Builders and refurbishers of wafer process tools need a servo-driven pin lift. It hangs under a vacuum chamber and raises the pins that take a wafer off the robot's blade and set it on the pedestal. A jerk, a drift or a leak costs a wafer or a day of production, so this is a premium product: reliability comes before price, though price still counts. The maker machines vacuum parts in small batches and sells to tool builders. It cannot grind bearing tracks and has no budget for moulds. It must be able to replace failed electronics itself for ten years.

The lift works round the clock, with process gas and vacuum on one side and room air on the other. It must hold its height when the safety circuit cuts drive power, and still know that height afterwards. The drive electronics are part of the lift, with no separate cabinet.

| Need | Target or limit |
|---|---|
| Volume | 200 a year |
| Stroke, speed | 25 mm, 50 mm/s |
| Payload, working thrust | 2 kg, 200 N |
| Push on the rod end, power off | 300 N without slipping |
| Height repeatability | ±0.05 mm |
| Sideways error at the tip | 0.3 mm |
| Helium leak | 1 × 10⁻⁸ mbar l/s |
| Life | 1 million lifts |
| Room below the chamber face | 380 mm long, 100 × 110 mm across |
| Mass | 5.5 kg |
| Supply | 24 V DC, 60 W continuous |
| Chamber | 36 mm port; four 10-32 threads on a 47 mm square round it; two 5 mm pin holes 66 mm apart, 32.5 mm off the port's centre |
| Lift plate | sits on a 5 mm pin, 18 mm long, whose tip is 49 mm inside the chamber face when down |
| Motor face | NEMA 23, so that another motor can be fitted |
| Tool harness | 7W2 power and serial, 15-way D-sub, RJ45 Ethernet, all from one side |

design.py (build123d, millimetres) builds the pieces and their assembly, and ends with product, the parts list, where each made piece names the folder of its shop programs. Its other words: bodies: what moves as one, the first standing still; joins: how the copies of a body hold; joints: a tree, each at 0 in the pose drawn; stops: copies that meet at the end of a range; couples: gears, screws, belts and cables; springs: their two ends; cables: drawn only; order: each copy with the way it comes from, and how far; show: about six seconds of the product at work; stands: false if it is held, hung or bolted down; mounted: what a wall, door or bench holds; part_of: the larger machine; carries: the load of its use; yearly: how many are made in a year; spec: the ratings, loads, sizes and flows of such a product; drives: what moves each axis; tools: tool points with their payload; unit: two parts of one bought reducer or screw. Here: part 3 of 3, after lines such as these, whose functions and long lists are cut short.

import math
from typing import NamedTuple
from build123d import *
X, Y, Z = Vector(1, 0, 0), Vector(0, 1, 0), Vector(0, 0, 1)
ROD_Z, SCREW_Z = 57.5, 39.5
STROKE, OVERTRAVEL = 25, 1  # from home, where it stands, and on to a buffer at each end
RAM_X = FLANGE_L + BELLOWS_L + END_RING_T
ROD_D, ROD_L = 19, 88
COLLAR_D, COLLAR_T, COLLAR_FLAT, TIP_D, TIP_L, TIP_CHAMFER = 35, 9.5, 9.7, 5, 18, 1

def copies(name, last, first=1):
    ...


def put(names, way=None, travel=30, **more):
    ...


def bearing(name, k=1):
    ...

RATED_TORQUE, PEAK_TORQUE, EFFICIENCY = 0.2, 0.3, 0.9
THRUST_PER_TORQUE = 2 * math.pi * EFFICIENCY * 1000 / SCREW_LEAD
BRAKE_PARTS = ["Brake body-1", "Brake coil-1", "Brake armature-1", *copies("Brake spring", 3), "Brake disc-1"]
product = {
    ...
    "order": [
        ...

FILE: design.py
        put(copies("Flange screw", 4), -X, 40), put(copies("Ram screw", 4), Z, 40), put("Stop block-1", -Y, 60), put(copies("Stop screw", 2), Z, 40),
        {"group": "motor", "steps": [
            put("Motor case-1"), put(["Stator-1", "Winding-1"], -X, 50), put("Wave washer-1", -X, 60),
            {"group": "rotor", "steps": [put("Motor shaft-1"), put("Rotor-1", -X, 70), put(bearing("Motor bearing", 1), -X, 40), put(bearing("Motor bearing", 2), X, 40)]},
            put("@rotor", -X, 80), put("Front bell-1", -X, 40), put(copies("Bell screw", 4), -X), put(["Code disc-1", "Pole ring-1"], X),
            {"group": "control", "steps": [put("Control board-1"), put(["Encoder reader-1", "Link socket-1"], -X, 10), put("Network socket-1", X, 10), put("Link plug-1", -Y, 15)]},
            put(copies("Board spacer", 3), X), put("@control", X), put(copies("Control board screw", 3), X),
            put("Rear cover-1", X), put(copies("Rear cover screw", 4), X), put(BRAKE_PARTS, X), put(copies("Brake screw", 3), X, 40),
            {"group": "network", "steps": [
                put("Network cap-1"),
                {"group": "jack", "steps": [put("Network board-1"), put(["RJ45 shield-1", "RJ45 jack-1"], -Y, 10), put("Network plug-1", Y, 10)]},
                put("@jack", -X)]},
            put("@network", X, 40), put(copies("Network cap screw", 2), X),
            {"group": "drive", "steps": [
                put("Connector cover-1"), put(copies("Light pipe", 2), -Y),
                {"group": "power", "steps": [
                    put("Power board-1"), put("Bridge-1", -Y, 10), put(["Link socket-2", "Motor socket-1", "Brake socket-1"], Y, 10), put(["IO port shell-1", "IO port-1"], -Y),
                    put(["Power port shell-1", "Power port-1", *copies("Power contact", 2), *copies("Signal contact", 5)], -Y), put("Thermal pad-1", -Y, 10),
                    put("Motor plug-1", path=[[7, 0, 0], [0, 15, 0]]), put(["Link plug-2", "Brake plug-1"], path=[[-4, 0, 0], [0, 15, 0]])]},
                put("@power", Y, 40), put(copies("Power board screw", 2), Y), put(copies("Jack screw", 4), -Y)]},
            put("@drive", -Y, 40), put(copies("Cover screw", 4), -Y, 40),
            {"group": "coupling", "steps": [put("Coupling-1"), put(copies("Clamp screw", 2), Z)]}, put("@coupling", -X)]},
        # The motor goes on closed and tested. The coupling is clamped with the motor at its index and the block at home.
        put("@motor", X, 60), put(copies("Motor screw", 4), X, 80), put("Access cap-1", Z),
        {"group": "collar", "steps": [put("Collar-1"), put("Collar pin-1", -X)]}, put("@collar", -X), put(copies("Collar screw", 2), -X),
        put("Chamber O-ring-1", -X, 60), put("Label-1", -Y, 10),
    ],
    "show": [{"move": {"lift": -OVERTRAVEL}, "seconds": 0.4}, {"move": {"lift": 0}, "seconds": 0.3}, {"move": {"lift": STROKE}, "seconds": 2}, {"move": {"lift": STROKE}, "seconds": 0.5},
             {"move": {"lift": STROKE / 3}, "seconds": 1.4}, {"move": {"lift": 0}, "seconds": 1.4}],
    "carries": [{"on": ["Collar-1"], "newtons": 200, "way": [1, 0, 0]}],
    "stands": False,  # it hangs under the chamber, rod upward, inside the tool's guards
    "mounted": ["Bracket-1"],
    "spec": {
        "grams": 4300,
        "size": [390, None, 100], "volts": 24, "watts": 60,
        "work": [{"drive": "lift", "by": "motor", "out": "lift", "travel": STROKE, "newtons": 200, "rated": round(RATED_TORQUE * THRUST_PER_TORQUE)}],
        "loads": [{"on": "Collar-1", "newtons": 300, "way": [1, 0, 0], "at": [RAM_X - ROD_L - COLLAR_T, 0, ROD_Z]}],
        "mates": [["Motor adapter-1", "NEMA 23"]],
    },
}
